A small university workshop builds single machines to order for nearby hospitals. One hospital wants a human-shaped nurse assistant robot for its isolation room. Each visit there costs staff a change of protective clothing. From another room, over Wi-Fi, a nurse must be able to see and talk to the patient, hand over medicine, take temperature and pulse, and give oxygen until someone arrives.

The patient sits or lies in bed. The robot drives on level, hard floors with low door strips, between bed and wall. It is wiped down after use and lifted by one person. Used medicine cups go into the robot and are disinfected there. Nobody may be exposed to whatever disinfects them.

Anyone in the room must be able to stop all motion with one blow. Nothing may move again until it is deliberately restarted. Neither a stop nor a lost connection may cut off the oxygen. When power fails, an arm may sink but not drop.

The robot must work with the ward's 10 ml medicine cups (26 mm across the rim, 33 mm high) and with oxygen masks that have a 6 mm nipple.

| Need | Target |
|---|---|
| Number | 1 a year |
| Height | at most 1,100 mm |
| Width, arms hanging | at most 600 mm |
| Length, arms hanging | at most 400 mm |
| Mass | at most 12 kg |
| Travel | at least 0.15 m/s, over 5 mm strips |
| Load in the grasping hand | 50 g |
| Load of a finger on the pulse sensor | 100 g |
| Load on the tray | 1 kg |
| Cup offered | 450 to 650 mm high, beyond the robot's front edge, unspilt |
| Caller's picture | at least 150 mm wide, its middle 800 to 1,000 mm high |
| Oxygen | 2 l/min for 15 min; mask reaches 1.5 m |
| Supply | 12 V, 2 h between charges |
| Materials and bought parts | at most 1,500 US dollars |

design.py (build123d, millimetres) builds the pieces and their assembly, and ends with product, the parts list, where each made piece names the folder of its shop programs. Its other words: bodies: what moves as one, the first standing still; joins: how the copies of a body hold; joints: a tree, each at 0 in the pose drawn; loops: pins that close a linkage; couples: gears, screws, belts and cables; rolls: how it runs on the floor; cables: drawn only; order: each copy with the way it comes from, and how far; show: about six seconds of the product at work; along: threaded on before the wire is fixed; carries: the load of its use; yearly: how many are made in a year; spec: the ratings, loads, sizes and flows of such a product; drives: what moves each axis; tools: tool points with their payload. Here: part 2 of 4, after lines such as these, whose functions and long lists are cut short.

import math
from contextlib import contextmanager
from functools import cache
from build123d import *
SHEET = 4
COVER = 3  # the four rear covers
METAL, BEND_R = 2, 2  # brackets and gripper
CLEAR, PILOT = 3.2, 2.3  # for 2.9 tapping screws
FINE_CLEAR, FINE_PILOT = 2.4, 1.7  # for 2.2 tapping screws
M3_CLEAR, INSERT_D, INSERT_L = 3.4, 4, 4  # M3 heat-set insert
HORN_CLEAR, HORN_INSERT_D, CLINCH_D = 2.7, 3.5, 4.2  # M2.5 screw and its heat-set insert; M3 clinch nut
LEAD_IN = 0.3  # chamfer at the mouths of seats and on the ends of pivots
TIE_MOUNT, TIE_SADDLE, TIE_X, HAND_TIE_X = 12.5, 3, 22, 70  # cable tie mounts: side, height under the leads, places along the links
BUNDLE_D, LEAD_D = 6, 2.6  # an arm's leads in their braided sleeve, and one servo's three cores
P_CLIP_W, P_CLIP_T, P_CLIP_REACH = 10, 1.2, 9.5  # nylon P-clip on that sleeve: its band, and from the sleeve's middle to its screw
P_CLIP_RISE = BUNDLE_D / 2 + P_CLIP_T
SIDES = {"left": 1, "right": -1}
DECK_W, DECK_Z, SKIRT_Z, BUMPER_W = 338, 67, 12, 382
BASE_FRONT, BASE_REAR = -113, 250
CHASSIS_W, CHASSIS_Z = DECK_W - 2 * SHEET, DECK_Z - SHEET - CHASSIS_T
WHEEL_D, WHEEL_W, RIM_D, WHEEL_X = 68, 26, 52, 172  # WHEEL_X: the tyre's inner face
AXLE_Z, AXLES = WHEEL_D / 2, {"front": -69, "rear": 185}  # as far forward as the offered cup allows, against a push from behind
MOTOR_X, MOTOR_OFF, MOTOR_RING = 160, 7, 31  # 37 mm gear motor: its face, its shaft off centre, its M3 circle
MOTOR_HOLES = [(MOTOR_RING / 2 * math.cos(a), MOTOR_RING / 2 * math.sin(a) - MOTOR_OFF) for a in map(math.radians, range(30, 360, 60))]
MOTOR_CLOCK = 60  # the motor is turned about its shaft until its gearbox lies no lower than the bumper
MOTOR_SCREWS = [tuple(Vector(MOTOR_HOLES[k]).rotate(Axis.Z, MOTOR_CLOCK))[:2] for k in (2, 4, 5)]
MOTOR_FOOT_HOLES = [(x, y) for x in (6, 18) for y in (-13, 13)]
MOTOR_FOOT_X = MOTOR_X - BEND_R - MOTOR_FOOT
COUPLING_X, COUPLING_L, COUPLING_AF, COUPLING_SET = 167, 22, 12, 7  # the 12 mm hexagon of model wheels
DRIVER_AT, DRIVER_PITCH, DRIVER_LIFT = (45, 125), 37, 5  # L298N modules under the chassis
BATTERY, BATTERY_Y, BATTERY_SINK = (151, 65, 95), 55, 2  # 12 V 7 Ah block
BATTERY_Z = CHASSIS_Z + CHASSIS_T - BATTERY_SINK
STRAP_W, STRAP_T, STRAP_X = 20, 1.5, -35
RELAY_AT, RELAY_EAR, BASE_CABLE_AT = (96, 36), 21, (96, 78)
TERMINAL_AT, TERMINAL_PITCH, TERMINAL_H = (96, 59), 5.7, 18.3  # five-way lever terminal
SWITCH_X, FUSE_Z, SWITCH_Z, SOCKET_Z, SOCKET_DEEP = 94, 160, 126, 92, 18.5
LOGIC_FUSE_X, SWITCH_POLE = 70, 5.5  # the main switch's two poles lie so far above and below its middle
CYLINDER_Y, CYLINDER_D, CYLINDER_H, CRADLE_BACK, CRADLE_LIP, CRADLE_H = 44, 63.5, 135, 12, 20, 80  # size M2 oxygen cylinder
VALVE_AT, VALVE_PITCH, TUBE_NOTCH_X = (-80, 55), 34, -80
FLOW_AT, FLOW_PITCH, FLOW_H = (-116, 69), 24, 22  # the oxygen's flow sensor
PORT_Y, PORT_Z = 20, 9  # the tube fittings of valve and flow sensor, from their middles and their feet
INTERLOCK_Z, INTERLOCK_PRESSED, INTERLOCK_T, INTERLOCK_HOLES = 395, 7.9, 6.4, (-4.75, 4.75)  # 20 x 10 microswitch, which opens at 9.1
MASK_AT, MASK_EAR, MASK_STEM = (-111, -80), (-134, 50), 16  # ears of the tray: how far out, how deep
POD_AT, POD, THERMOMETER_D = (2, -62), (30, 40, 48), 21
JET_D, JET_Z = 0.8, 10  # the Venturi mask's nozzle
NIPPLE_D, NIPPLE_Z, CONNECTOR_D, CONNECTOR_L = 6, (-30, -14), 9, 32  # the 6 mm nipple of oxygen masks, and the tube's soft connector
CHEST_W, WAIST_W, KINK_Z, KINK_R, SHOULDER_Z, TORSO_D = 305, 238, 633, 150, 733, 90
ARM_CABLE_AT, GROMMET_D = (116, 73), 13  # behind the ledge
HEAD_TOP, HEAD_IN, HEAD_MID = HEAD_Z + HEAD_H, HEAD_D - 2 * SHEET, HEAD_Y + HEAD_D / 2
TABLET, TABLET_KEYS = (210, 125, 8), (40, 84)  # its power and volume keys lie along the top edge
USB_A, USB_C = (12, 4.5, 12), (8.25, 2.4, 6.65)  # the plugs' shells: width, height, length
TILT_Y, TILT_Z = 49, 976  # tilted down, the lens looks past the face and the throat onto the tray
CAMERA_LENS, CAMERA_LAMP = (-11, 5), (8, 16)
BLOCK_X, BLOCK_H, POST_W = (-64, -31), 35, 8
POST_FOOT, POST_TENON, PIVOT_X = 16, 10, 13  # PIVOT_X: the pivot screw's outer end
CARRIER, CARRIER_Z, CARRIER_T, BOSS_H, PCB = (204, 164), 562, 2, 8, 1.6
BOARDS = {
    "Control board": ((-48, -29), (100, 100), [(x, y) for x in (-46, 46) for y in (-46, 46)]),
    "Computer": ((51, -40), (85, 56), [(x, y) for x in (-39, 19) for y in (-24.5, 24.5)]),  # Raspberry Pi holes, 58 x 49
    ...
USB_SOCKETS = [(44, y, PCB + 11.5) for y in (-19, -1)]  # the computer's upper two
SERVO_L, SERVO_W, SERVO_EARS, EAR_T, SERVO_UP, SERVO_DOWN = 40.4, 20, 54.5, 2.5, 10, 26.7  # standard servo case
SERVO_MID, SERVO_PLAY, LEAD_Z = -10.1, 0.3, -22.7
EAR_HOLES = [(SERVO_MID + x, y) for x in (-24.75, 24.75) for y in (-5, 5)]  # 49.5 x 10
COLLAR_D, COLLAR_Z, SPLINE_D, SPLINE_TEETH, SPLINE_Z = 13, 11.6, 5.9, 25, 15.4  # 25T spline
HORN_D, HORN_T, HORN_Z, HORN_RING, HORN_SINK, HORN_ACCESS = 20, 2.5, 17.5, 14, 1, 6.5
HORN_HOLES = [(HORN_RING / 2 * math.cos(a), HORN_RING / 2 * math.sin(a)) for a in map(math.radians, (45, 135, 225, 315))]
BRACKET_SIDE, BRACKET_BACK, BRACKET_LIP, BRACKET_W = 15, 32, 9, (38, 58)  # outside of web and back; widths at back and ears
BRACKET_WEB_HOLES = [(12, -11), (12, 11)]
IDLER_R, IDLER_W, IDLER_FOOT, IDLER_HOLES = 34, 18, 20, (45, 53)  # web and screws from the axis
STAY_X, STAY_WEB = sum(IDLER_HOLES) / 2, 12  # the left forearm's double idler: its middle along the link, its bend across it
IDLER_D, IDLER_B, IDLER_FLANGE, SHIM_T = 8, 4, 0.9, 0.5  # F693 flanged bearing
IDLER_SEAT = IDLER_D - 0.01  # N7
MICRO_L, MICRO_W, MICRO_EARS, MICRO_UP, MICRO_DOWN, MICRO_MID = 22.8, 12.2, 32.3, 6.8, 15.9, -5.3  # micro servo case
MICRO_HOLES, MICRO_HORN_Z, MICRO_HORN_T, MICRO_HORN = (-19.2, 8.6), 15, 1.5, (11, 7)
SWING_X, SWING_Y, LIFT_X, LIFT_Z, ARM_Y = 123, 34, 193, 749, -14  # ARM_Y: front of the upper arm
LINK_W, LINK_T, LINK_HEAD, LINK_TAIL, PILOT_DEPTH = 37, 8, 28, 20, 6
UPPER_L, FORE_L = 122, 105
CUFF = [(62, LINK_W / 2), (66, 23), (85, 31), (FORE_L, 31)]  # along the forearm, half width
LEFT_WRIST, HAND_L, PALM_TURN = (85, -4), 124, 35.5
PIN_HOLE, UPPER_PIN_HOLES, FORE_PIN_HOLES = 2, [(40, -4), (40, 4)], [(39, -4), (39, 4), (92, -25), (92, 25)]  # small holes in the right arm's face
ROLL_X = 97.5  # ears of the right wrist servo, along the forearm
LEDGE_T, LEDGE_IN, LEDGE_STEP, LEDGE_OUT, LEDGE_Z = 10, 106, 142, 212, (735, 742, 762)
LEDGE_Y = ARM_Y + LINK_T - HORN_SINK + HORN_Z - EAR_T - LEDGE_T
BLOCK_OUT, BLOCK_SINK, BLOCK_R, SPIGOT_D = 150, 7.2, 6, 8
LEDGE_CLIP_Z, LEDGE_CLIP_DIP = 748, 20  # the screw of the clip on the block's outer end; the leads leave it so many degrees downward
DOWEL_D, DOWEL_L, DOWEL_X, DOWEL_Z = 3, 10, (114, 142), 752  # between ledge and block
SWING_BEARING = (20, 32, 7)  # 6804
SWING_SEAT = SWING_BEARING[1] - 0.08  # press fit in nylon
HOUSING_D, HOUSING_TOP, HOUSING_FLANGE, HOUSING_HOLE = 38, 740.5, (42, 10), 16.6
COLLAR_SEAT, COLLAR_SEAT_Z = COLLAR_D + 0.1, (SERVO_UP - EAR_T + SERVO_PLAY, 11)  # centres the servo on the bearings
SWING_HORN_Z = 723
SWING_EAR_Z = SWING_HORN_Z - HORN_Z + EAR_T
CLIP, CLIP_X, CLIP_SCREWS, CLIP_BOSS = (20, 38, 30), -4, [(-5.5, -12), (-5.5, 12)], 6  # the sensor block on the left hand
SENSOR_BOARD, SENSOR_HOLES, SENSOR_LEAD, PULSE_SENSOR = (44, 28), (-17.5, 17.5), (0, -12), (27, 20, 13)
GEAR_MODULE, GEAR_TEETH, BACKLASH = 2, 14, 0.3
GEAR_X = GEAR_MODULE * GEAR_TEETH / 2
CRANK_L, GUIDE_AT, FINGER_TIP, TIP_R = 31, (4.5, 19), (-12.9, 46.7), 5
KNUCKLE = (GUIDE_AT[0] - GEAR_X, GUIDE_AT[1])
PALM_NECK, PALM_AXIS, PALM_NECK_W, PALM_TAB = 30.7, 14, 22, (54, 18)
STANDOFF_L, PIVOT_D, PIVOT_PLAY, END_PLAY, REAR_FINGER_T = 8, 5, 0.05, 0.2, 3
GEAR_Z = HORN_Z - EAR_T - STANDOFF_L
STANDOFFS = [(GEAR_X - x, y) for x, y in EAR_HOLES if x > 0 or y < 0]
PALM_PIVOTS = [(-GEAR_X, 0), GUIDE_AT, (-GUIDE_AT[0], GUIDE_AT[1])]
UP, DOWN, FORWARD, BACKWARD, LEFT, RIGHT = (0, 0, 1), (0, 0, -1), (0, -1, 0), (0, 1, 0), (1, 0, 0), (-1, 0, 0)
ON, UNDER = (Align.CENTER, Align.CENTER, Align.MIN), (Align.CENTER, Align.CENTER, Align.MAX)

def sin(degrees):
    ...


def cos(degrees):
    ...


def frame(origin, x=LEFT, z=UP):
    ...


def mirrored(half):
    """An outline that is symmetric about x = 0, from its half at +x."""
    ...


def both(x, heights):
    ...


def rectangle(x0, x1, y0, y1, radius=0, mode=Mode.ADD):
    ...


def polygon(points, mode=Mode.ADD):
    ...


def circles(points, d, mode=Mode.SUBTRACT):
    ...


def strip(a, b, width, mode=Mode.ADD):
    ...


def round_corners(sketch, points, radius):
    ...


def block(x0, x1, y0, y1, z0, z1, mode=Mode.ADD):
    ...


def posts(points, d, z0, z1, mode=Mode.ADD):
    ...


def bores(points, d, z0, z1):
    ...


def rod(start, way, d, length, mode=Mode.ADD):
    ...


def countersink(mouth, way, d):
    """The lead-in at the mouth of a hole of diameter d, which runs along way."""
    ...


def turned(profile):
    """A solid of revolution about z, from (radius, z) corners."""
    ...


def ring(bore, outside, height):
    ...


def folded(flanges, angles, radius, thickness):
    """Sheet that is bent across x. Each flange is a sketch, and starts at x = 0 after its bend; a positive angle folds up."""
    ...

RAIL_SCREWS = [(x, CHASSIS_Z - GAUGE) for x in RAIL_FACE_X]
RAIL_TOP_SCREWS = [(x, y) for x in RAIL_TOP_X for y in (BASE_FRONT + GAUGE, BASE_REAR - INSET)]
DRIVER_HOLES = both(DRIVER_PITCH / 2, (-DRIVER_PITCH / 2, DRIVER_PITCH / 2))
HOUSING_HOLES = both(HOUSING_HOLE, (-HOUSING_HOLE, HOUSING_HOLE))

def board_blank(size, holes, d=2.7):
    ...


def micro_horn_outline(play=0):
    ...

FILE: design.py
def make_camera_post():
    with BuildPart() as post:
        with BuildSketch():
            foot = HEAD_TOP - TILT_Z
            polygon(mirrored([(POST_TENON / 2, foot - SHEET), (POST_TENON / 2, foot), (POST_FOOT / 2, foot), (POST_FOOT / 2, foot + 2), (POST_W / 2, foot + 5), (POST_W / 2, 0)]))
            Circle(POST_W / 2)
            circles([(0, 0)], 3.2)
        extrude(amount=SHEET)
    return post.part


# ================================================================ arms
IDLER_SCREWS = [(x, 0) for x in IDLER_HOLES]


def servo_seat(link, x, way, thickness):
    """Cuts a servo's window and the holes for its four inserts into the back of a link; the output lies at x, the long end against way."""
    with BuildSketch(Plane.XY.offset(thickness)) as window:
        with Locations((x + way * SERVO_MID, 0)):
            RectangleRounded(SERVO_L + 2 * SERVO_PLAY, SERVO_W + 2 * SERVO_PLAY, 1.6)
    extrude(window.sketch, -LINK_T, mode=Mode.SUBTRACT)
    chamfer(link.faces().sort_by(Axis.Z)[-1].inner_wires().sort_by(SortBy.LENGTH)[-1].edges(), LEAD_IN)
    bores([(x + way * u, v) for u, v in EAR_HOLES], INSERT_D, thickness - PILOT_DEPTH, thickness)


def horn_seat(x=0, y=0):
    """A recess for the disc horn in the back of a link, the holes for its four inserts, and the way to its centre screw."""
    bores([(x, y)], HORN_D + 0.2, LINK_T - HORN_SINK, LINK_T)
    countersink((x, y, LINK_T), DOWN, HORN_D + 0.2)
    bores([(x, y)], HORN_ACCESS, 0, LINK_T)
    bores([(x + u, y + v) for u, v in HORN_HOLES], HORN_INSERT_D, LINK_T - PILOT_DEPTH, LINK_T)


def insert_holes(points):
    bores(points, INSERT_D, LINK_T - PILOT_DEPTH, LINK_T)


def make_left_upper_arm():
    with BuildPart() as link:
        with BuildSketch():
            rectangle(-LINK_HEAD, UPPER_L + LINK_TAIL, -LINK_W / 2, LINK_W / 2, 1.5)
        extrude(amount=LINK_T)
        horn_seat()
        insert_holes(IDLER_SCREWS)
        servo_seat(link, UPPER_L, 1, LINK_T)
    return link.part


def make_right_upper_arm():
    with BuildPart() as link:
        add(make_left_upper_arm())
        bores(UPPER_PIN_HOLES, PIN_HOLE, 0, LINK_T)
    return link.part


def cuff_outline(start):
    """The flared end of a forearm, from the corners in start."""
    corners = start + CUFF[1:]
    with BuildSketch() as outline:
        polygon(corners + [(x, -y) for x, y in reversed(corners)])
        for (x, y), radius in zip(CUFF[1:], (4, 20, 4)):
            round_corners(outline, [(x, y), (x, -y)], radius)
        if len(start) > 1:
            round_corners(outline, [CUFF[0], (CUFF[0][0], -CUFF[0][1])], 4)
    return outline.sketch


ROLL_SCREWS = [(ROLL_X - BRACKET_BACK + METAL + BEND_R + along, across) for along, across in BRACKET_WEB_HOLES]


def make_right_forearm():
    with BuildPart() as link:
        extrude(cuff_outline([(-LINK_HEAD, LINK_W / 2), CUFF[0]]), LINK_T)
        horn_seat()
        insert_holes(IDLER_SCREWS + ROLL_SCREWS)
        bores(FORE_PIN_HOLES, PIN_HOLE, 0, LINK_T)
    return link.part


def make_left_forearm():
    with BuildPart() as link:
        with BuildSketch():
            rectangle(-LINK_HEAD, FORE_L - 2, -LINK_W / 2, LINK_W / 2, 1.5)
        extrude(amount=LINK_T)
        horn_seat()
        horn_seat(*LEFT_WRIST)
        insert_holes(IDLER_SCREWS)
    return link.part


def make_cuff_plate():
    with BuildPart() as cuff:
        extrude(cuff_outline([CUFF[0]]), SHEET)
        bores([LEFT_WRIST], HORN_ACCESS, 0, SHEET)
    return cuff.part


PALM_PAD = Pos(HAND_L, 0) * Rot(0, 0, -PALM_TURN) * frame((0, 0, 0), FORWARD, DOWN)  # x to the left, y up, z forward, as the hand hangs


def on_pad(points):
    return [tuple((PALM_PAD * Pos(x, y)).position)[:2] for x, y in points]


def make_hand_link():
    half = LINK_W / 2
    pad = on_pad([(11, -16), (-14, -16), (-14, 12)])
    with BuildPart() as link:
        with BuildSketch() as outline:
            polygon([(-LINK_TAIL, half), (-LINK_TAIL, -half), *pad, (HAND_L - 10, half)])
            round_corners(outline, [(-LINK_TAIL, half), (-LINK_TAIL, -half)], 10)
        extrude(amount=LINK_T)
        servo_seat(link, 0, -1, LINK_T)
        bores(on_pad(CLIP_SCREWS), PILOT, 0, LINK_T)
    return link.part


def make_sensor_block():
    """It holds the sensor board edge-on beside the left hand; a lug with an eye stands out above and below."""
    width, height, depth = CLIP
    inner = CLIP_X - width / 2
    with BuildPart() as clip:
        with BuildSketch():
            rectangle(inner, inner + width, -height / 2, height / 2, 2)
        extrude(amount=depth)
        with BuildSketch():
            for s in (-1, 1):
                rectangle(-5, 0, s * (height / 2 + 8), s * height / 2)
                rectangle(-8, 3, s * (height / 2 + 17), s * (height / 2 + 6), 3)
                circles([(-2.5, s * (height / 2 + 11.5))], 3)
        extrude(amount=5)
        for y in SENSOR_HOLES:
            block(inner - CLIP_BOSS, inner + 3, y - 3, y + 3, 0, depth / 2 + 3)
            rod((inner - CLIP_BOSS, y, depth / 2), LEFT, FINE_PILOT, 7, Mode.SUBTRACT)
        bores(CLIP_SCREWS, CLEAR, 0, depth)
        bores(CLIP_SCREWS, 6, 6, depth)
    return clip.part


def make_sensor_board():
    with BuildPart() as board:
        extrude(board_blank(SENSOR_BOARD, [(x, 0) for x in SENSOR_HOLES], 2.2), PCB)
    return board.part


def make_left_ledge():
    """The front of the shoulder ledge; x runs outward from the lift axis, and y down."""
    low, step, top = (LIFT_Z - z for z in LEDGE_Z)
    inner, knee, outer = (x - LIFT_X for x in (LEDGE_IN, LEDGE_STEP, LEDGE_OUT))
    with BuildPart() as ledge:
        with BuildSketch() as outline:
            polygon([(inner, top), (outer, top), (outer, low), (knee, low), (knee, step), (inner, step)])
            round_corners(outline, [(knee, step), (outer, top), (outer, low)], 4)
        extrude(amount=LEDGE_T)
        servo_seat(ledge, 0, 1, LEDGE_T)
        with BuildSketch():  # the servo's collar
            strip((0, 0), (-7, 0), COLLAR_D + 1)
        extrude(amount=LEDGE_T, mode=Mode.SUBTRACT)
        bores([(x - LIFT_X, LIFT_Z - DOWEL_Z) for x in DOWEL_X], DOWEL_D, LEDGE_T - PILOT_DEPTH, LEDGE_T)
    return ledge.part


def make_right_ledge():
    with BuildPart() as ledge:
        add(mirror(make_left_ledge(), Plane.XZ, mode=Mode.PRIVATE))
    return ledge.part


BLOCK_HALF = SWING_Y - LEDGE_Y - LEDGE_T
BLOCK_DOWELS = [((x - SWING_X, s * BLOCK_HALF, DOWEL_Z - LEDGE_Z[1]), (0, -s, 0)) for x in DOWEL_X for s in (-1, 1)]
BLOCK_PILOTS, BLOCK_PILOT_DEPTH = [(BLOCK_OUT - SWING_X, s * (BLOCK_HALF - P_CLIP_W / 2), LEDGE_CLIP_Z - LEDGE_Z[1]) for s in (-1, 1)], 8


def make_ledge_block():
    """The ledge's hub on the swing spindle. Both sides have holes for dowels and clip, so that it serves left and right."""
    height, inner = LEDGE_Z[2] - LEDGE_Z[1], LEDGE_IN - SWING_X
    with BuildPart() as hub:
        with BuildSketch() as outline:
            rectangle(inner, BLOCK_OUT - SWING_X, -BLOCK_HALF, BLOCK_HALF)
            round_corners(outline, [(inner, -BLOCK_HALF), (inner, BLOCK_HALF)], BLOCK_R)  # the leads' loop passes here
        extrude(amount=height)
        bores([(0, 0)], HORN_RING + 8, height - BLOCK_SINK, height)
        bores([(0, 0)], SPIGOT_D, 0, height)
        bores(HORN_HOLES, M3_CLEAR, 0, height)
        for mouth, way in BLOCK_DOWELS:
            rod(mouth, way, DOWEL_D, PILOT_DEPTH, Mode.SUBTRACT)
        for mouth in BLOCK_PILOTS:
            rod(mouth, RIGHT, PILOT, BLOCK_PILOT_DEPTH, Mode.SUBTRACT)
    return hub.part


SEAT_TOP = HOUSING_TOP - SWING_EAR_Z
SEAT_FLOOR = SEAT_TOP - 2 * SWING_BEARING[2]


def make_swing_housing():
    """Two 6804 bearings above, the servo below with its collar in a seat that is bored in line with theirs; z = 0 lies on the servo's ears."""
    flange_top = SHOULDER_Z - SHEET - SWING_EAR_Z
    side, thick = HOUSING_FLANGE
    with BuildPart() as housing:
        with BuildSketch():
            rectangle(SERVO_MID - BRACKET_W[1] / 2, SERVO_MID + BRACKET_W[1] / 2, -14, 14, 3)
        extrude(amount=flange_top - thick + 2)
        with BuildSketch(Plane.XY.offset(flange_top)):
            RectangleRounded(side, side, 4)
        extrude(amount=-thick)
        posts([(0, 0)], HOUSING_D, flange_top, SEAT_TOP)
        bores([(0, 0)], SWING_SEAT, SEAT_FLOOR, SEAT_TOP)
        chamfer(housing.edges().filter_by(GeomType.CIRCLE).group_by(Axis.Z)[-1], 0.4)
        bores([(0, 0)], SWING_BEARING[1] - 3, SEAT_FLOOR - 2, SEAT_FLOOR)
        bores([(0, 0)], HORN_D + 2, COLLAR_SEAT_Z[1], SEAT_FLOOR)
        bores([(0, 0)], COLLAR_SEAT, 0, SEAT_FLOOR)
        with BuildSketch(), Locations((SERVO_MID, 0)):
            RectangleRounded(SERVO_L + 2 * SERVO_PLAY, SERVO_W + 2 * SERVO_PLAY, 1)
        extrude(amount=COLLAR_SEAT_Z[0], mode=Mode.SUBTRACT)
        countersink((0, 0, COLLAR_SEAT_Z[0]), UP, COLLAR_SEAT)
        bores([(-8, 0)], 11, 0, COLLAR_Z - EAR_T + 0.5)  # the servo's gear cover
        bores(EAR_HOLES, PILOT, 0, 9)
        bores(HOUSING_HOLES, PILOT, flange_top - thick, flange_top)
    return housing.part


SPINDLE_FLOAT = 0.4  # under the collar: the horn sets the spindle's height, whatever the housing's tolerance
SPINDLE_SHOULDER, SPINDLE_TOP = HOUSING_TOP + SPINDLE_FLOAT - SWING_HORN_Z, LEDGE_Z[1] - SWING_HORN_Z
SPINDLE_R, SPINDLE_COLLAR_R, SPIGOT_R, SPINDLE_BORE, SPINDLE_L = (SWING_BEARING[0] - 0.03) / 2, 11.5, SPIGOT_D / 2 - 0.05, 6, SPINDLE_TOP + 3
SPINDLE_PROFILE = [(SPINDLE_R - 0.5, 0), (SPINDLE_R, 0.5), (SPINDLE_R, SPINDLE_SHOULDER), (SPINDLE_COLLAR_R, SPINDLE_SHOULDER),
                   (SPINDLE_COLLAR_R, SPINDLE_TOP), (SPIGOT_R, SPINDLE_TOP), (SPIGOT_R, SPINDLE_L - LEAD_IN), (SPIGOT_R - LEAD_IN, SPINDLE_L)]


def make_swing_spindle():
    """Four screws draw ledge, spindle and horn together. The horn's centre screw and its key pass down the bore; with that screw and
    the four in its ears out, the servo drops from its horn"""
    with BuildPart() as spindle:
        add(turned([(SPINDLE_BORE / 2, 0), *SPINDLE_PROFILE, (SPINDLE_BORE / 2, SPINDLE_L)]))
        countersink((0, 0, SPINDLE_L), DOWN, SPINDLE_BORE)
        bores(HORN_HOLES, M3_CLEAR, 0, SPINDLE_TOP)
    return spindle.part


def servo_bracket_sheet():
    """A channel round the servo: the back with the idler's stud, a web, and two fingers under the ears"""
    narrow, wide = (w / 2 for w in BRACKET_W)
    reach, web_l = BRACKET_LIP + BRACKET_SIDE - METAL - BEND_R, BRACKET_BACK - 2 * (METAL + BEND_R)
    window = SERVO_L / 2 + SERVO_PLAY
    with BuildSketch() as back:
        rectangle(0, reach, -narrow, narrow)
        round_corners(back, [(0, -narrow), (0, narrow)], 5)
        circles([(BRACKET_LIP, SERVO_MID), (BRACKET_LIP, -SERVO_MID)], CLINCH_D)  # M3 clinch nut, either way round
    with BuildSketch() as web:
        polygon([(0, -narrow), (5, -narrow), (web_l - 7, -wide), (web_l, -wide), (web_l, wide), (web_l - 7, wide), (5, narrow), (0, narrow)])
        rectangle(web_l - 3, web_l + 3, -window, window, 1.5, Mode.SUBTRACT)
        circles(BRACKET_WEB_HOLES, CLEAR)
    with BuildSketch() as fingers:
        for s in (-1, 1):
            rectangle(0, reach, s * window, s * wide)
        circles([(reach - BRACKET_LIP + y, x - SERVO_MID) for x, y in EAR_HOLES], CLEAR)
    return [back.sketch, web.sketch, fingers.sketch], [90, 90], BEND_R, METAL


def make_servo_bracket():
    return folded(*servo_bracket_sheet())


IDLER_START = IDLER_R + METAL + BEND_R + IDLER_FOOT
IDLER_DEPTH = HORN_Z - HORN_SINK + BRACKET_BACK + SHIM_T + IDLER_FLANGE + METAL


def idler_bracket_sheet():
    """It reaches from a link's back round behind the servo, to a bearing opposite the output"""
    half, arm_l = IDLER_W / 2, IDLER_R - BEND_R
    with BuildSketch() as foot:
        rectangle(0, IDLER_FOOT, -half, half)
        round_corners(foot, [(0, -half), (0, half)], 3)
        circles([(IDLER_START - r, 0) for r in IDLER_HOLES], CLEAR)
    with BuildSketch() as web:
        rectangle(0, IDLER_DEPTH - 2 * (METAL + BEND_R), -half, half)
    with BuildSketch() as arm:
        rectangle(0, arm_l, -half, half)
        circles([(arm_l, 0)], IDLER_W, Mode.ADD)
        circles([(arm_l, 0)], IDLER_SEAT)
    return [foot.sketch, web.sketch, arm.sketch], [90, -90], BEND_R, METAL


def with_idler_seats(sheet, seats):
    """The bearings go in from the servo's side."""
    with BuildPart() as bracket:
        add(folded(*sheet))
        for x, y in seats:
            countersink((x, y, IDLER_DEPTH - METAL), UP, IDLER_SEAT)
    return bracket.part


def make_idler_bracket():
    return with_idler_seats(idler_bracket_sheet(), [(IDLER_START, 0)])


STAY_SEATS = [(IDLER_W / 2 + y, STAY_X - x) for x, y in ((0, 0), LEFT_WRIST)]


def double_idler_sheet():
    """A channel on the left forearm, whose back carries the bearings opposite both the elbow's and the wrist's output"""
    half, reach = IDLER_FOOT / 2, IDLER_W / 2 + STAY_WEB
    seats = [(reach - x, y) for x, y in STAY_SEATS]
    with BuildSketch() as foot:
        rectangle(0, reach, -half, half)
        round_corners(foot, [(0, -half), (0, half)], 3)
        circles([(IDLER_W / 2, STAY_X - x) for x in IDLER_HOLES], CLEAR)
    with BuildSketch() as web:
        rectangle(0, IDLER_DEPTH - 2 * (METAL + BEND_R), -half, half)
    with BuildSketch() as stay:
        rectangle(0, STAY_WEB, -half, half)
        strip(*seats, IDLER_W)
        circles(seats, IDLER_SEAT)
        strip(*[(STAY_WEB, STAY_X - x) for x in IDLER_HOLES], HORN_ACCESS, Mode.SUBTRACT)  # the driver's way to the foot's screws
    return [foot.sketch, web.sketch, stay.sketch], [90, 90], BEND_R, METAL


def make_double_idler():
    return with_idler_seats(double_idler_sheet(), STAY_SEATS)


# ================================================================ gripper
def palm_sheet():
    """x runs toward the wrist and y outward; the flange folds back onto the wrist's horn."""
    neck, half = PALM_NECK - METAL - BEND_R, PALM_NECK_W / 2
    axis = PALM_AXIS - BEND_R
    with BuildSketch() as plate:
        polygon([(neck, half), (neck - 7, half), (10, 20), (-10, 18), (-GUIDE_AT[1] - 5, 8),
                 (-GUIDE_AT[1] - 5, -8), (-10, -18), (10, -20), (neck - 7, -half), (neck, -half)])
        circles([(0, GEAR_X), (0, -GEAR_X)], 26, Mode.ADD)
        rectangle(-PALM_TAB[1] / 2, PALM_TAB[1] / 2, GEAR_X, PALM_TAB[0], 3)
        circles([(0, GEAR_X)], COLLAR_D + 1)
        strip((0, GEAR_X), (0, GEAR_X + 8), 11, Mode.SUBTRACT)
        strip((0, GEAR_X + 19), (0, PALM_TAB[0] - 11), 6, Mode.SUBTRACT)
        circles([(-y, x) for x, y in STANDOFFS + PALM_PIVOTS], CLEAR)
    with BuildSketch() as flange:
        rectangle(0, axis, -half, half)
        circles([(axis, 0)], PALM_NECK_W, Mode.ADD)
        circles([(axis, 0)], HORN_ACCESS)
        circles([(axis + x, y) for x, y in HORN_HOLES], CLEAR)
    return [plate.sketch, flange.sketch], [-90], BEND_R, METAL


def make_palm():
    return folded(*palm_sheet())


def crank_outline(first_tooth):
    """A crank along y with a sector of involute teeth, 20 degrees, module 2."""
    pitch_r, step = GEAR_X, 360 / GEAR_TEETH
    base_r, tip_r, root_r = pitch_r * cos(20), pitch_r + GEAR_MODULE, pitch_r - 1.25 * GEAR_MODULE

    def involute(r):
        pressure = math.acos(base_r / r)
        return math.degrees(math.tan(pressure) - pressure)

    def flank(r, s):
        half = math.degrees((math.pi * GEAR_MODULE - BACKLASH) / 4 / pitch_r) + involute(pitch_r) - involute(max(r, base_r))
        return r * cos(half), s * r * sin(half)

    with BuildSketch() as tooth:
        with BuildLine():
            for s in (-1, 1):
                Line(flank(root_r - 0.5, s), flank(base_r, s))
                ThreePointArc(flank(base_r, s), flank(pitch_r + 0.3, s), flank(tip_r, s))
            Line(flank(tip_r, -1), flank(tip_r, 1))
            Line(flank(root_r - 0.5, -1), flank(root_r - 0.5, 1))
        make_face()
    with BuildSketch() as crank:
        Circle(root_r)
        strip((0, 0), (0, CRANK_L), 10)
        with PolarLocations(0, 6, 170 + first_tooth * step, 6 * step):
            add(tooth.sketch)
        circles([(0, CRANK_L)], PIVOT_D)
    return crank.sketch


def make_drive_crank():
    with BuildPart() as crank:
        extrude(crank_outline(0), METAL)
        bores([(0, 0)], HORN_ACCESS, 0, METAL)
        bores(HORN_HOLES[::2], CLEAR, 0, METAL)
    return crank.part


def make_idle_crank():
    """It lies the other way up, so its teeth stand half a pitch on."""
    with BuildPart() as crank:
        extrude(crank_outline(-0.5), METAL)
        bores([(0, 0)], PIVOT_D, 0, METAL)
    return crank.part


def make_guide_link():
    with BuildPart() as link:
        with BuildSketch():
            strip((0, 0), (0, CRANK_L), 4.5)
            circles([(0, 0), (0, CRANK_L)], PIVOT_D + 3, Mode.ADD)
            circles([(0, 0), (0, CRANK_L)], PIVOT_D)
        extrude(amount=METAL)
    return link.part


FINGER_HOLES = [(0, 0), KNUCKLE, FINGER_TIP]


def finger(hole_d, thickness):
    with BuildPart() as plate:
        with BuildSketch():
            strip((0, 0), KNUCKLE, 9)
            strip(KNUCKLE, FINGER_TIP, 7)
            circles([FINGER_TIP], 2 * TIP_R, Mode.ADD)
            circles(FINGER_HOLES, hole_d)
        extrude(amount=thickness)
    return plate.part


def make_front_finger():
    return finger(CLEAR, METAL)


def make_rear_finger():
    return finger(3, REAR_FINGER_T)  # tapped M3


BUSH_R, BUSH_BORE, BUSH_L, PILLAR_R = (PIVOT_D - PIVOT_PLAY) / 2, 3.1, METAL + 2 * END_PLAY, 3.5
BUSH_PROFILE = [(BUSH_R, 0), (BUSH_R, BUSH_L - LEAD_IN), (BUSH_R - LEAD_IN, BUSH_L)]
PILLAR_PROFILE = [(PILLAR_R, 0), (PILLAR_R, GEAR_Z - METAL - 0.1), (BUSH_R, GEAR_Z - METAL - 0.1),
                  (BUSH_R, GEAR_Z + 0.1 - LEAD_IN), (BUSH_R - LEAD_IN, GEAR_Z + 0.1)]


def make_finger_bush():
    return turned([(BUSH_BORE / 2, 0), *BUSH_PROFILE, (BUSH_BORE / 2, BUSH_L)])


def make_pivot_pillar():
    return turned([(BUSH_BORE / 2, 0), *PILLAR_PROFILE, (BUSH_BORE / 2, PILLAR_PROFILE[-1][1])])


# ================================================================ bought pieces
def make_pan_screw(d, length, tapping=True):
    """A pan head with a cross recess; the point is that of a tapping screw, or a machine screw's chamfer."""
    head_r, head_h = {2: (2, 1.6), 2.2: (2.1, 1.8), 2.9: (2.75, 2.4), 4: (4, 3.1)}[d]
    tip_r, tip_l = (0.1 * d, 0.8 * d) if tapping else (0.38 * d, 0.12 * d)
    with BuildPart() as screw:
        add(turned([(0, -length), (tip_r, -length), (d / 2, tip_l - length), (d / 2, 0), (head_r, 0),
                    (head_r, 0.55 * head_h), (0.65 * head_r, head_h), (0, head_h)]))
        with Locations((0, 0, head_h)):
            Box(d, 0.25 * d, head_h, mode=Mode.SUBTRACT)
            Box(0.25 * d, d, head_h, mode=Mode.SUBTRACT)
    return screw.part


def hexagon(across, z0, z1, mode=Mode.ADD):
    with BuildSketch(Plane.XY.offset(z0)) as section:
        RegularPolygon(across / 2, 6, major_radius=False)
    extrude(section.sketch, z1 - z0, mode=mode)


def make_m3_screw(length, cap=False):
    """ISO 7380 button head, or ISO 4762 cap head."""
    head = [(2.75, 0), (2.75, 2.7), (2.5, 3), (0, 3)] if cap else [(2.85, 0), (2.85, 0.25), (2.6, 0.66), (1.3, 1.65), (0, 1.65)]
    with BuildPart() as screw:
        add(turned([(0, -length), (1.15, -length), (1.5, 0.36 - length), (1.5, 0), *head]))
        hexagon(2.5 if cap else 2, 0.4 * head[-1][1], head[-1][1], Mode.SUBTRACT)
    return screw.part


def make_horn_screw():
    """ISO 7380 M2.5 x 6."""
    with BuildPart() as screw:
        add(turned([(0, -6), (0.95, -6), (1.25, -5.7), (1.25, 0), (2.35, 0), (2.35, 0.2), (2.15, 0.55), (0.95, 1.4), (0, 1.4)]))
        hexagon(1.5, 0.5, 1.4, Mode.SUBTRACT)
    return screw.part


def make_thumb_screw():
    """M3 x 8, with a collar and a knurled head."""
    with BuildPart() as screw:
        add(turned([(0, -8), (1.2, -8), (1.5, -7.7), (1.5, 0), (3, 0), (3, 5), (6, 5), (6, 7.5), (0, 7.5)]))
        with Locations((0, 0, 5)), PolarLocations(6, 34):
            Box(0.6, 0.6, 2.5, rotation=(0, 0, 45), align=ON, mode=Mode.SUBTRACT)
    return screw.part


def make_dowel():
    r = DOWEL_D / 2
    return turned([(0, 0), (r - 0.3, 0), (r, 0.3), (r, DOWEL_L - 0.3), (r - 0.3, DOWEL_L), (0, DOWEL_L)])


def make_set_screw(d, length):
    with BuildPart() as screw:
        add(turned([(0, -length), (0.385 * d, -length), (d / 2, 0.12 * d - length), (d / 2, 0), (0, 0)]))
        hexagon(d / 2, -1.6, 0, Mode.SUBTRACT)
    return screw.part


def make_hexagon_sleeve(across, bore, length):
    with BuildPart() as sleeve:
        hexagon(across, 0, length)
        bores([(0, 0)], bore, 0, length)
    return sleeve.part


def make_lock_nut():
    with BuildPart() as nut:
        add(make_hexagon_sleeve(5.5, 3, 2.4))
        add(turned([(1.5, 2.4), (2.6, 2.4), (2.2, 4), (1.5, 4)]))
    return nut.part


def make_clinch_nut():
    return turned([(1.5, -0.9), (2.1, -0.9), (2.1, 0), (3.15, 0), (3.15, 1.5), (1.5, 1.5)])


def make_screw_cap():
    r = (HORN_ACCESS + 0.09) / 2
    return turned([(0, -3), (r - 0.3, -3), (r, -2.5), (r, 0), (0, 0)])


def make_insert(thread_d, outside):
    return turned([(thread_d / 2, -INSERT_L), (outside / 2, -INSERT_L), (outside / 2, 0), (thread_d / 2, 0)])


def make_tie_mount(d):
    """With its tie drawn round leads that are d across, and run along x."""
    with BuildPart() as mount:
        rod((-1.25, 0, TIE_SADDLE + d / 2), LEFT, d + 2, 2.5)
        rod((-1.25, 0, TIE_SADDLE + d / 2), LEFT, d, 2.5, Mode.SUBTRACT)
        Box(6, 6, TIE_SADDLE - 0.2, align=ON)
        Box(TIE_MOUNT, TIE_MOUNT, 1, align=ON)
    return mount.part


def make_p_clip():
    """Drawn shut by its screw. It lies on z = 0, and the sleeve runs along y."""
    with BuildPart() as clip:
        with BuildSketch(Plane.XZ):
            circles([(0, P_CLIP_RISE)], 2 * P_CLIP_RISE, Mode.ADD)
            rectangle(0, P_CLIP_REACH + 4, 0, 2 * P_CLIP_T)
            circles([(0, P_CLIP_RISE)], BUNDLE_D)
        extrude(amount=P_CLIP_W / 2, both=True)
        fillet(clip.edges().filter_by(Axis.Z).group_by(Axis.X)[-1], 3)
        bores([(P_CLIP_REACH, 0)], CLEAR, 0, 2 * P_CLIP_T)
    return clip.part


def make_swing_outer_ring():
    _, outside, width = SWING_BEARING
    return turned([(12.1, 0.3), (14, 0.3), (14, 0), (outside / 2, 0), (outside / 2, width), (14, width), (14, width - 0.3), (12.1, width - 0.3)])


def make_idler_outer_ring():
    r = IDLER_D / 2
    return turned([(2.55, 0.3), (3.3, 0.3), (3.3, 0), (r + 0.75, 0), (r + 0.75, IDLER_FLANGE), (r, IDLER_FLANGE),
                   (r, IDLER_B), (3.3, IDLER_B), (3.3, IDLER_B - 0.3), (2.55, IDLER_B - 0.3)])


@cache
def make_servo_case():
    with BuildPart() as case:
        with BuildSketch(Plane.XY.offset(-SERVO_DOWN)), Locations((SERVO_MID, 0)):
            RectangleRounded(SERVO_L, SERVO_W, 1)
        extrude(amount=SERVO_DOWN + SERVO_UP)
        with BuildSketch():
            with Locations((SERVO_MID, 0)):
                RectangleRounded(SERVO_EARS, SERVO_W, 1.6)
            circles(EAR_HOLES, M3_CLEAR)  # with their eyelets
        extrude(amount=EAR_T)
        posts([(0, 0)], COLLAR_D, SERVO_UP, COLLAR_Z)
        posts([(-8, 0)], 10, SERVO_UP, COLLAR_Z)
        bores([(0, 0)], SPLINE_D + 0.1, COLLAR_Z - 8, COLLAR_Z)
    return case.part


def spline_section():
    with BuildSketch() as section:
        polygon([((SPLINE_D / 2 - 0.25 * (k % 2)) * cos(180 * k / SPLINE_TEETH), (SPLINE_D / 2 - 0.25 * (k % 2)) * sin(180 * k / SPLINE_TEETH))
                 for k in range(2 * SPLINE_TEETH)])
    return section.sketch


@cache
def make_servo_output():
    with BuildPart() as output:
        posts([(0, 0)], SPLINE_D, COLLAR_Z - 7.9, COLLAR_Z + 0.3)
        extrude(Plane.XY.offset(COLLAR_Z + 0.3) * spline_section(), SPLINE_Z - COLLAR_Z - 0.3)
        bores([(0, 0)], 3, SPLINE_Z - 5.5, SPLINE_Z)
    return output.part


def make_disc_horn(hole_d):
    with BuildPart() as horn:
        posts([(0, 0)], 8.4, COLLAR_Z + 0.5, HORN_Z)
        posts([(0, 0)], HORN_D, HORN_Z - HORN_T, HORN_Z)
        extrude(spline_section(), SPLINE_Z, mode=Mode.SUBTRACT)
        bores([(0, 0)], CLEAR, 0, HORN_Z)
        bores(HORN_HOLES, hole_d, 0, HORN_Z)
    return horn.part


def make_micro_case():
    with BuildPart() as case:
        block(MICRO_MID - MICRO_L / 2, MICRO_MID + MICRO_L / 2, -MICRO_W / 2, MICRO_W / 2, -MICRO_DOWN, MICRO_UP)
        block(MICRO_MID - MICRO_EARS / 2, MICRO_MID + MICRO_EARS / 2, -MICRO_W / 2, MICRO_W / 2, 0, EAR_T)
        bores([(x, 0) for x in MICRO_HOLES], FINE_CLEAR, 0, EAR_T)
        posts([(0, 0)], 11.6, MICRO_UP, MICRO_UP + 4)
        posts([(-6.5, 0)], 5.6, MICRO_UP, MICRO_UP + 4)
        bores([(0, 0)], 4.9, MICRO_UP - 2, MICRO_UP + 4)
    return case.part


def make_micro_output():
    """The output with its horn on."""
    with BuildPart() as output:
        posts([(0, 0)], 4.8, MICRO_UP - 1.9, MICRO_HORN_Z)
        posts([(0, 0)], 6.8, MICRO_UP + 4.2, MICRO_HORN_Z)
        extrude(Plane.XY.offset(MICRO_HORN_Z) * micro_horn_outline(), -MICRO_HORN_T)
    return output.part

def make_gear_motor():
    """The shaft is z; the gearbox's face is z = 0."""
    middle = [(0, -MOTOR_OFF)]
    with BuildPart() as motor:
        posts(middle, 37, -24, 0)
        posts(middle, 34.5, -54.8, -24)
        fillet(motor.edges().group_by(Axis.Z)[0], 2)
        posts(middle, 10, -57.3, -54.8)
        posts([(0, 0)], 12, 0, 6)
        bores([(0, 0)], 6.06, -6, 6)
        bores(MOTOR_HOLES, 3, -4, 0)
        with Locations((-11, -MOTOR_OFF, -54.8), (11, -MOTOR_OFF, -54.8)):
            Box(0.5, 3, 6, align=UNDER)  # terminals
    return motor.part


def make_motor_shaft():
    with BuildPart() as shaft:
        posts([(0, 0)], 6, -5.9, 21)
        chamfer(shaft.edges().group_by(Axis.Z)[-1], 0.5)
        block(-3, 3, 2.5, 3, 9, 21, Mode.SUBTRACT)  # D shaft, 5.5 over the flat
    return shaft.part


def make_wheel_coupling():
    with BuildPart() as coupling:
        posts([(0, 0)], 11.8, 0, COUPLING_L - 6)
        hexagon(COUPLING_AF, COUPLING_L - 6, COUPLING_L)
        bores([(0, 0)], 6.03, 0, 14.5)
        bores([(0, 0)], 4, 0, COUPLING_L)
        rod((0, 0, COUPLING_SET), BACKWARD, 4, 7, Mode.SUBTRACT)
    return coupling.part


WHEEL_SEAT = COUPLING_X + COUPLING_L - WHEEL_X


def make_wheel_rim():
    with BuildPart() as rim:
        add(ring(RIM_D - 5, RIM_D, WHEEL_W))
        posts([(0, 0)], 18, WHEEL_SEAT - 4.5, WHEEL_SEAT + 3)
        with BuildSketch(Plane.XY.offset(WHEEL_SEAT)), PolarLocations(RIM_D / 4 + 2, 5):
            Rectangle(RIM_D / 2 - 7, 7)
        extrude(amount=WHEEL_W - WHEEL_SEAT - 2)
        hexagon(COUPLING_AF + 0.1, 0, WHEEL_SEAT, Mode.SUBTRACT)
        bores([(0, 0)], 4.3, 0, WHEEL_W)
    return rim.part


def make_tyre():
    with BuildPart() as tyre:
        add(ring(RIM_D, WHEEL_D, WHEEL_W))
        fillet(tyre.edges().filter_by(GeomType.CIRCLE).group_by(SortBy.RADIUS)[-1], 4)
        for z in (0.35 * WHEEL_W, 0.65 * WHEEL_W):  # tread grooves
            with Locations((0, 0, z - 0.6)):
                add(ring(WHEEL_D - 2, WHEEL_D + 2, 1.2), mode=Mode.SUBTRACT)
    return tyre.part


def make_module(size, holes, parts, hole_d=2.7):
    """A bought board with its larger parts, each as (x0, x1, y0, y1, height)."""
    with BuildPart() as module:
        extrude(board_blank(size, holes, hole_d), PCB)
        for x0, x1, y0, y1, height in parts:
            block(x0, x1, y0, y1, PCB, PCB + height)
    return module.part


def make_wheel_driver():
    fins = [(x, x + 1.5, 8, 21, 24) for x in (-11.5, -6.1, -0.75, 4.6, 10)]
    return make_module((43, 43), DRIVER_HOLES, [(-11.5, 11.5, 4, 9, 24), *fins, (-21, -13.5, -7, 3, 10), (13.5, 21, -7, 3, 10),
                                                (-14, 1, -21, -13.5, 10), (2, 14, -19, -16.5, 8)], CLEAR)


def make_computer():
    width, height, length = USB_A
    with BuildPart() as computer:
        add(make_module(*BOARDS["Computer"][1:], [(26, 44, -26, -12, 15.5), (26, 44, -8, 6, 15.5), (23, 44, 10, 26, 13.5),
                                                  (-35, 15, 22, 27, 8.5), (-20, -5, -3, 12, 7), (-35, -26, -28, -21, 3.2)]))
        for x, y, z in USB_SOCKETS:
            block(x - length, x, y - width / 2, y + width / 2, z - height / 2, z + height / 2, Mode.SUBTRACT)
    return computer.part


def make_angled_plug(shell, out, tail):
    """A right-angle USB plug: the shell points to -x, the grip stands so far out, and the cable leaves its tail along z."""
    width, height, length = shell
    with BuildPart() as body:
        block(0, out, -width / 2 - 2, width / 2 + 2, -height / 2 - 2, tail)
        fillet(body.edges().filter_by(Axis.Z), 1.5)
        block(-length, 0, -width / 2, width / 2, -height / 2 - 0.05, height / 2 + 0.05)
    return body.part


def make_servo_converter():
    return make_module(*BOARDS["Servo converter"][1:], [(-20, 20, 14, 25, 20), (-20, 20, -25, -14, 20), (-9, 9, -9, 9, 15),
                                                        (-30, -21, -6, 6, 12), (21, 30, -6, 6, 12)])


def make_logic_converter():
    return make_module(*BOARDS["Logic converter"][1:], [(-6, 6, -6, 6, 7), (-23, -15, -3, 8, 10), (10, 23, -10, 3, 7)])


def make_sound_module():
    return make_module(*BOARDS["Sound module"][1:], [(-5, 5, -5, 5, 2), (-4, 4, -15, -9, 3), (14, 22, -10, 2, 9), (-12, -2, 10, 15, 7)])


def make_battery():
    length, width, height = BATTERY
    with BuildPart() as battery:
        with BuildSketch():
            RectangleRounded(length, width, 3)
        extrude(amount=height)
        for y in (-22, 22):  # 4.8 push-on tabs
            block(length / 2 - 20, length / 2 - 19, y - 2.4, y + 2.4, height, height + 6)
            block(length / 2 - 20, length / 2 - 10, y - 2.4, y + 2.4, height + 5.2, height + 6)
    return battery.part


def make_battery_strap():
    """Round the battery and the chassis under it."""
    half, top = BATTERY[1] / 2, BATTERY_Z + BATTERY[2] - CHASSIS_Z
    with BuildPart() as strap:
        with BuildSketch():
            rectangle(-half - STRAP_T, half + STRAP_T, -STRAP_T, top + STRAP_T, STRAP_T)
            rectangle(-half, half, 0, top, mode=Mode.SUBTRACT)
        extrude(amount=STRAP_W / 2, both=True)
    return strap.part


def make_relay():
    with BuildPart() as relay:
        block(-14, 14, -14, 14, 0, 25)
        block(-7, 7, -RELAY_EAR - 5, -14, 0, 2.5)
        bores([(0, -RELAY_EAR)], M3_CLEAR, 0, 2.5)
        with Locations((0, 0, 25)), PolarLocations(8.5, 4):
            Box(0.8, 6.3, 11, align=ON)
        block(-3.15, 3.15, -0.4, 0.4, 25, 36)  # the second make contact
    return relay.part


def make_lever_terminal():
    """Its five mouths look up."""
    with BuildPart() as terminal:
        Box(30, 8.3, TERMINAL_H, align=ON)
        bores([(TERMINAL_PITCH * k, 0) for k in range(-2, 3)], 4.2, TERMINAL_H - 11, TERMINAL_H)
    return terminal.part


def make_grommet():
    """A nylon snap bushing with a rounded mouth; z = 0 is the sheet's underside."""
    r = GROMMET_D / 2 - 0.15
    with BuildPart() as bushing:
        add(turned([(5, -8), (r - 0.5, -8), (r, -7.5), (r, SHEET), (r + 1.3, SHEET), (r + 1.3, SHEET + 1.5), (5.8, SHEET + 1.5), (5, SHEET + 0.7)]))
        for s in (-1, 1):
            block(s * 3, s * (r + 1), -2.6, 2.6, -6, 0.5, Mode.SUBTRACT)
            with BuildSketch(Plane.XZ):
                polygon([(s * x, z) for x, z in ((5.2, -6), (6, -6), (r + 0.6, 0), (r - 0.3, 0))])
            extrude(amount=1.6, both=True)
    return bushing.part


def make_main_switch():
    with BuildPart() as switch:
        block(-15.5, 15.5, -12.5, 12.5, 0, 2.2)
        block(-14.1, 14.1, -10.85, 10.85, -17, 0)
        for s in (-1, 1):  # the two spring wings that catch behind the panel
            block(s * 12.2, s * 14.1, -5, 5, -14, 0, Mode.SUBTRACT)
            with BuildSketch(Plane.XZ):
                polygon([(s * x, z) for x, z in ((13.1, -14), (14.1, -14), (14.1, -9), (14.85, -COVER), (13.1, -COVER))])
            extrude(amount=4, both=True)
        with BuildSketch(Plane.XZ):
            polygon([(-11, 2.2), (11, 2.2), (11, 7), (0, 4.5), (-11, 4)])
        extrude(amount=8.5, both=True)
        with Locations(*[(x, s * SWITCH_POLE, -17) for x in (0, 10) for s in (-1, 1)]):
            Box(0.8, 6.3, 9, align=UNDER)
    return switch.part


def make_fuse_holder():
    return turned([(0, -32), (1.5, -32), (1.5, -26), (5, -26), (5, -12), (6, -12), (6, 0), (7.5, 0), (7.5, 3), (6, 3), (6, 10), (0, 10)])


def make_charging_socket():
    return turned([(0, -SOCKET_DEEP), (4, -SOCKET_DEEP), (4, -14), (6, -14), (6, 0), (6.9, 0), (6.9, 2), (3.15, 2), (3.15, -8), (1.2, -8), (1.2, 0), (0, 0)])


def make_stop_body():
    """Collar, threaded neck and contact block."""
    return turned([(0, -47), (10, -47), (10, -13), (11, -13), (11, 0), (14.75, 0), (14.75, 11), (0, 11)])


def make_stop_head():
    return turned([(0, 11), (9, 11), (9, 20), (20, 24), (20, 33), (16, 37.5), (0, 39)])


def make_start_body():
    with BuildPart() as body:
        add(turned([(0, -18), (5, -18), (5, -12), (6, -12), (6, 0), (7, 0), (7, 0.7), (6.2, 1.5), (4.6, 1.5), (4.6, -0.2), (5.2, -0.2), (5.2, -2.5), (0, -2.5)]))
        with Locations((-2.5, 0, -18), (2.5, 0, -18)):
            Box(0.5, 2.2, 5, align=UNDER)
    return body.part


def make_start_head():
    """Its spring holds its collar against the barrel's lip."""
    return turned([(0, -1), (5.1, -1), (5.1, -0.2), (4.5, -0.2), (4.5, 1.8), (0, 1.8)])


def make_charging_diode():
    """DO-201, with its leads cut short."""
    return turned([(0, 0), (0.65, 0), (0.65, 3), (2.6, 3), (2.6, 12), (0.65, 12), (0.65, 15), (0, 15)])


def make_interlock_case():
    """It lies on z = 0, with its lever at +y and its three tags at -y."""
    with BuildPart() as case:
        block(-9.9, 9.9, -2.9, 7.3, 0, INTERLOCK_T)
        bores([(x, 0) for x in INTERLOCK_HOLES], FINE_CLEAR, 0, INTERLOCK_T)
        for x in (-8, 0.8, 8):
            block(x - 0.25, x + 0.25, -9.3, -2.9, 1.6, 4.8)
    return case.part


def make_interlock_lever():
    """As the leg cover holds it down."""
    with BuildPart() as lever:
        with BuildSketch(Plane.XY.offset(1.4)):
            polygon([(-9.2, 7.3), (-8, 7.3), (-8, 7.5), (7.4, INTERLOCK_PRESSED - 0.3), (7.4, INTERLOCK_PRESSED), (-9.2, 7.75)])
        extrude(amount=3.6)
    return lever.part


def make_loudspeaker():
    """Its rim lies on z = 0."""
    return turned([(25, 0), (25, 2.5), (14, 9), (11, 9), (11, 16), (0, 16), (0, 5), (8, 6.5), (22, 1), (22, 0)])


def make_microphone():
    return turned([(0, 0), (4.85, 0), (4.85, 4.5), (0, 4.5)])


def make_tablet():
    with BuildPart() as tablet:
        with BuildSketch():
            RectangleRounded(*TABLET[:2], 7)
        extrude(amount=TABLET[2])
        fillet(tablet.edges().group_by(Axis.Z)[0], 2.5)
        (width, height, length), middle = USB_C, TABLET[2] / 2
        block(TABLET[0] / 2 - length, TABLET[0] / 2, -width / 2, width / 2, middle - height / 2, middle + height / 2, Mode.SUBTRACT)
        for x0, x1 in ((TABLET_KEYS[0] + 3, TABLET_KEYS[0] + 23), (TABLET_KEYS[1] - 14, TABLET_KEYS[1] - 4)):  # volume and power keys
            block(x0, x1, 0, TABLET[1] / 2 + 0.6, middle - 1, middle + 1)
    return tablet.part


def make_tablet_pad():
    with BuildPart() as pad:
        Box(120, 60, HEAD_IN - TABLET[2], align=ON)
    return pad.part


def make_camera_module():
    """z = 0 is the shoulder of its lens, which lies against the face plate; the lens stands just proud of it."""
    x, y = CAMERA_LENS
    with BuildPart() as module:
        block(-19, 21.5, -8, 19, -6, -4.8)
        block(-12, 14, -3, 14, -9, -6)
        block(x - 5, x + 5, y - 5, y + 5, -4.8, 0)
        posts([CAMERA_LENS], 7, 0, SHEET + 0.5)
        posts([CAMERA_LAMP], 4, -4.8, 1)
    return module.part


def make_oxygen_cylinder():
    r = CYLINDER_D / 2
    with BuildPart() as cylinder:
        posts([(0, 0)], CYLINDER_D, 0, CYLINDER_H - 8)
        fillet(cylinder.edges().group_by(Axis.Z)[-1], r - 13)
        fillet(cylinder.edges().group_by(Axis.Z)[0], 4)
        posts([(0, 0)], 25, CYLINDER_H - 8, CYLINDER_H)
    return cylinder.part


def make_oxygen_regulator():
    with BuildPart() as regulator:
        add(turned([(0, 0), (10, 0), (10, 12), (14, 12), (14, 44), (16, 44), (16, 58), (0, 58)]))
        rod((0, 0, 28), RIGHT, 8, 30)  # fitting with cap nut for a 6 x 4 tube
        rod((0, 0, 28), BACKWARD, 10, 20)
        rod((0, 20, 28), BACKWARD, 28, 12)  # gauge
    return regulator.part


def make_cylinder_strap():
    with BuildPart() as strap:
        with BuildSketch():
            strip((0, 0), (0, CRADLE_BACK), CYLINDER_D + 2 * STRAP_T)
            strip((0, 0), (0, CRADLE_BACK), CYLINDER_D, Mode.SUBTRACT)
        extrude(amount=STRAP_W / 2)
    return strap.part


def make_oxygen_valve():
    """A pulse on one coil opens it and a pulse on the other shuts it"""
    with BuildPart() as valve:
        block(-VALVE_PITCH / 2 - 4, VALVE_PITCH / 2 + 4, -8, 8, 0, 2.5)
        bores([(-VALVE_PITCH / 2, 0), (VALVE_PITCH / 2, 0)], CLEAR, 0, 2.5)
        block(-10, 10, -10, 10, 0, 16)
        posts([(0, 0)], 20, 16, 42)
        rod((0, -PORT_Y, PORT_Z), BACKWARD, 8, 2 * PORT_Y)  # cap nuts of the tube fittings
        rod((0, 0, 30), BACKWARD, 6, 15)  # the knob that works it by hand
    return valve.part


def make_flow_sensor():
    """It lies in the line ahead of the valve, and so tells of an empty or shut cylinder, a shut valve or a kinked tube"""
    with BuildPart() as sensor:
        block(-FLOW_PITCH / 2 - 4, FLOW_PITCH / 2 + 4, -5, 5, 0, 2.5)
        bores(both(FLOW_PITCH / 2, [0]), CLEAR, 0, 2.5)
        block(-7, 7, -11, 11, 0, FLOW_H)
        rod((0, -PORT_Y, PORT_Z), BACKWARD, 8, 2 * PORT_Y)  # cap nuts of the tube fittings
    return sensor.part


def make_ultraviolet_lamp():
    with BuildPart() as lamp:
        block(-20, 20, -10, 10, 0, 5)
        posts([(-11, 0), (0, 0), (11, 0)], 5, 5, 7)
    return lamp.part


def make_mask_cup():
    """The mask's jet and mixing cup; it stands on z = 0 with its stem through the tray's ear, and ends in a nipple."""
    stem, nipple, (tip, root) = MASK_STEM / 2, NIPPLE_D / 2, NIPPLE_Z
    with BuildPart() as cup:
        add(turned([(2, tip), (nipple - 0.5, tip), (nipple, tip + 4), (nipple, root), (CONNECTOR_D / 2, root), (stem, root + 2), (stem, 0), (18.5, 0), (18.5, 22),
                    (17, 22), (17, 32), (12, 38), (12, 56), (10.5, 56), (10.5, 37), (15.5, 31), (15.5, 2), (3.5, 2), (1.5, JET_Z), (JET_D / 2, JET_Z),
                    (JET_D / 2, JET_Z - 2), (2, 2)]))
        for x in (-6, 6):  # the jet draws room air in at the back
            block(x - 4, x + 4, 8, 20, 5, 19, Mode.SUBTRACT)
        with BuildSketch(Plane.XZ):  # the wing on its side
            polygon([(16.5, 13), (28, 26), (16.5, 26)])
        extrude(amount=0.75, both=True)
    return cup.part


def make_tube_connector():
    """The soft end of the oxygen tube: it stretches over the nipple above, and the tube is bonded in below."""
    r, grip = CONNECTOR_D / 2, NIPPLE_D / 2 - 0.05
    return turned([(grip, 0), (r, 0), (r, 4 - CONNECTOR_L), (r - 0.7, -CONNECTOR_L), (3, -CONNECTOR_L), (3, 10 - CONNECTOR_L), (2, 10 - CONNECTOR_L),
                   (2, 14 - CONNECTOR_L), (grip, 14 - CONNECTOR_L)])


def make_mask():
    """A soft pear-shaped shell, open toward the back."""
    rows = [(56, 0, 12, 12), (70, 2, 17, 19), (92, 4, 22, 26), (112, 3, 19, 22), (128, 1, 13, 14), (136, 0, 6, 6)]  # z, x, half width, half depth

    def shell(wall):
        sections = [Plane.XY.offset(z - wall * (z == rows[-1][0])) * Pos(x, 0) * Ellipse(a - wall, b - wall) for z, x, a, b in rows]
        return Solid.make_loft([s.wire() for s in sections])

    outside, inside = shell(0), shell(1.5)
    with BuildPart() as mask:
        add(outside)
        add(inside, mode=Mode.SUBTRACT)
        block(-30, 30, 14, 40, 60, 140, Mode.SUBTRACT)
    return mask.part


def make_medicine_cup():
    return turned([(0, 0), (11, 0), (13, 33), (12.2, 33), (10.2, 1), (0, 1)])


def make_thermometer():
    r = THERMOMETER_D / 2
    return turned([(0, 0), (r, 0), (r, 17), (r - 1.5, 18.5), (3, 18.5), (3, 17.5), (0, 17.5)])


def make_pulse_sensor():
    with BuildPart() as sensor:
        Box(*PULSE_SENSOR, align=ON)
        fillet(sensor.edges().group_by(Axis.Z)[-1], 3)
    return sensor.part


# ================================================================ where each copy goes, in the order of assembly
PLACES, BODIES, JOINS, ORDER = {}, {"body": []}, [], []
benches = [ORDER]
FLIP = Rot(180, 0, 0)


def copy(piece, place, body="body"):
    PLACES.setdefault(piece, []).append(place)
    name = f"{piece}-{len(PLACES[piece])}"
    BODIES.setdefault(body, []).append(name)
    return name


def way_of(place, direction=UP):
    return [round(v, 6) for v in (place * Pos(direction)).position - place.position]


def step(names, way=None, travel=60, **more):
    benches[-1].append({"put": names, **({"from": list(way), "travel": travel} if way else {}), **more})


def join(name, others, how="glue"):
    JOINS.extend([name, other, how] for other in others)


def put(piece, place, way=UP, body="body", to=(), how="glue", **more):
    """One copy comes from the given way of its own frame, and is joined to others."""
    name = copy(piece, place, body)
    step([name], way and way_of(place, way), **more)
    join(name, to, how)
    return name


def several(piece, place, points, z, body="body", turn=Location()):
    """Screws, nuts or spacers at points of a face; each comes along its own axis."""
    names = [copy(piece, place * Pos(x, y, z) * turn, body) for x, y in points]
    step(names, way_of(place * turn))
    return names


def unit(place, *parts, way=UP):
    """The parts of one bought unit, each as (piece, body)."""
    names = [copy(piece, place, body) for piece, body in parts]
    step(names, way_of(place, way))
    return names


@contextmanager
def aside(name, way=None, **more):
    """What is put inside is built on the bench, and then goes in as one."""
    benches.append([])
    yield
    steps = benches.pop()
    benches[-1].append({"group": name, "steps": steps})
    step(["@" + name], way, 100, **more)


def front(y, thickness=SHEET):
    """A panel whose outside faces forward at y: x is the robot's, and y is the height."""
    return frame((0, y + thickness, 0), LEFT, FORWARD)


def back(y):
    return frame((0, y - SHEET, 0), RIGHT, BACKWARD)


def side(s, x, y):
    return frame((s * (x - SHEET), y, 0), (0, s, 0), (s, 0, 0))


def corner(point, first, second):
    """An angle with its corner at the point and its legs along the two ways."""
    return frame(point, first, Vector(first).cross(Vector(second)))


def link_at(point, angle):
    """A link that hangs from the point, turned toward +x by the angle."""
    return frame(point, (sin(angle), 0, -cos(angle)), BACKWARD)


def spot(place, *point):
    return [round(v, 3) for v in (place * Pos(*point)).position]


SCREW, LONG, FINE = "Tapping screw", "Long tapping screw", "Fine tapping screw"
JOINTS, DRIVES, WHEELS, MOTORS = [], [], [], {}


def hinge(name, on, moves, at, axis, span=None, **more):
    JOINTS.append({"name": name, "type": "hinge", "on": on, "moves": moves, "at": at, "axis": list(axis), **({"range": span} if span else {}), **more})


# ---------------------------------------------------------------- base
UNDERSIDE = frame((0, 0, CHASSIS_Z), LEFT, DOWN)
chassis = put("Chassis", Pos(0, 0, CHASSIS_Z), None)
put("Base rail", corner((0, BASE_FRONT, CHASSIS_Z), DOWN, BACKWARD), LEFT)
put("Base rail", corner((0, BASE_REAR - SHEET, CHASSIS_Z), DOWN, FORWARD), LEFT)
several(SCREW, Location(), RAIL_TOP_SCREWS, CHASSIS_Z - METAL, turn=FLIP)
for hand, s in SIDES.items():
    for end, y in AXLES.items():
        place = frame((s * MOTOR_FOOT_X, y, CHASSIS_Z), (s, 0, 0), DOWN)
        put("Motor bracket", place)
        several(SCREW, place, MOTOR_FOOT_HOLES, METAL)
        name = f"{end} {hand} wheel"
        MOTORS[name] = place = side(s, MOTOR_X + SHEET, y) * Pos(0, AXLE_Z)
        motor = [copy("Gear motor", place * Rot(0, 0, MOTOR_CLOCK)), copy("Gear motor shaft", place, name)]
        step(motor, way_of(place, DOWN))
        several("M3 x 5 screw", place, MOTOR_SCREWS, METAL)
        hinge(name, "body", name, [s * WHEEL_X, y, AXLE_Z], LEFT)
        DRIVES.append({"joint": name, "by": motor, "rated": 0.5, "peak": 1.2, "speed": 360})  # 60 rpm, as the driver drops 2 V
WHEEL_DRIVERS = {hand: UNDERSIDE * Pos(s * DRIVER_AT[0], -DRIVER_AT[1]) * Rot(0, 0, 180) for hand, s in SIDES.items()}
for place in WHEEL_DRIVERS.values():
    several("Board spacer", place, DRIVER_HOLES, 0)
    put("Wheel driver", place * Pos(0, 0, DRIVER_LIFT))
    several(LONG, place, DRIVER_HOLES, DRIVER_LIFT + PCB)
deck = put("Deck", Pos(0, 0, DECK_Z - SHEET), to=[chassis])
bumper = put("Bumper", front(BASE_FRONT - SHEET), to=[deck])
several(SCREW, front(BASE_FRONT - SHEET), RAIL_SCREWS, SHEET)
put("Rear skirt", back(BASE_REAR))
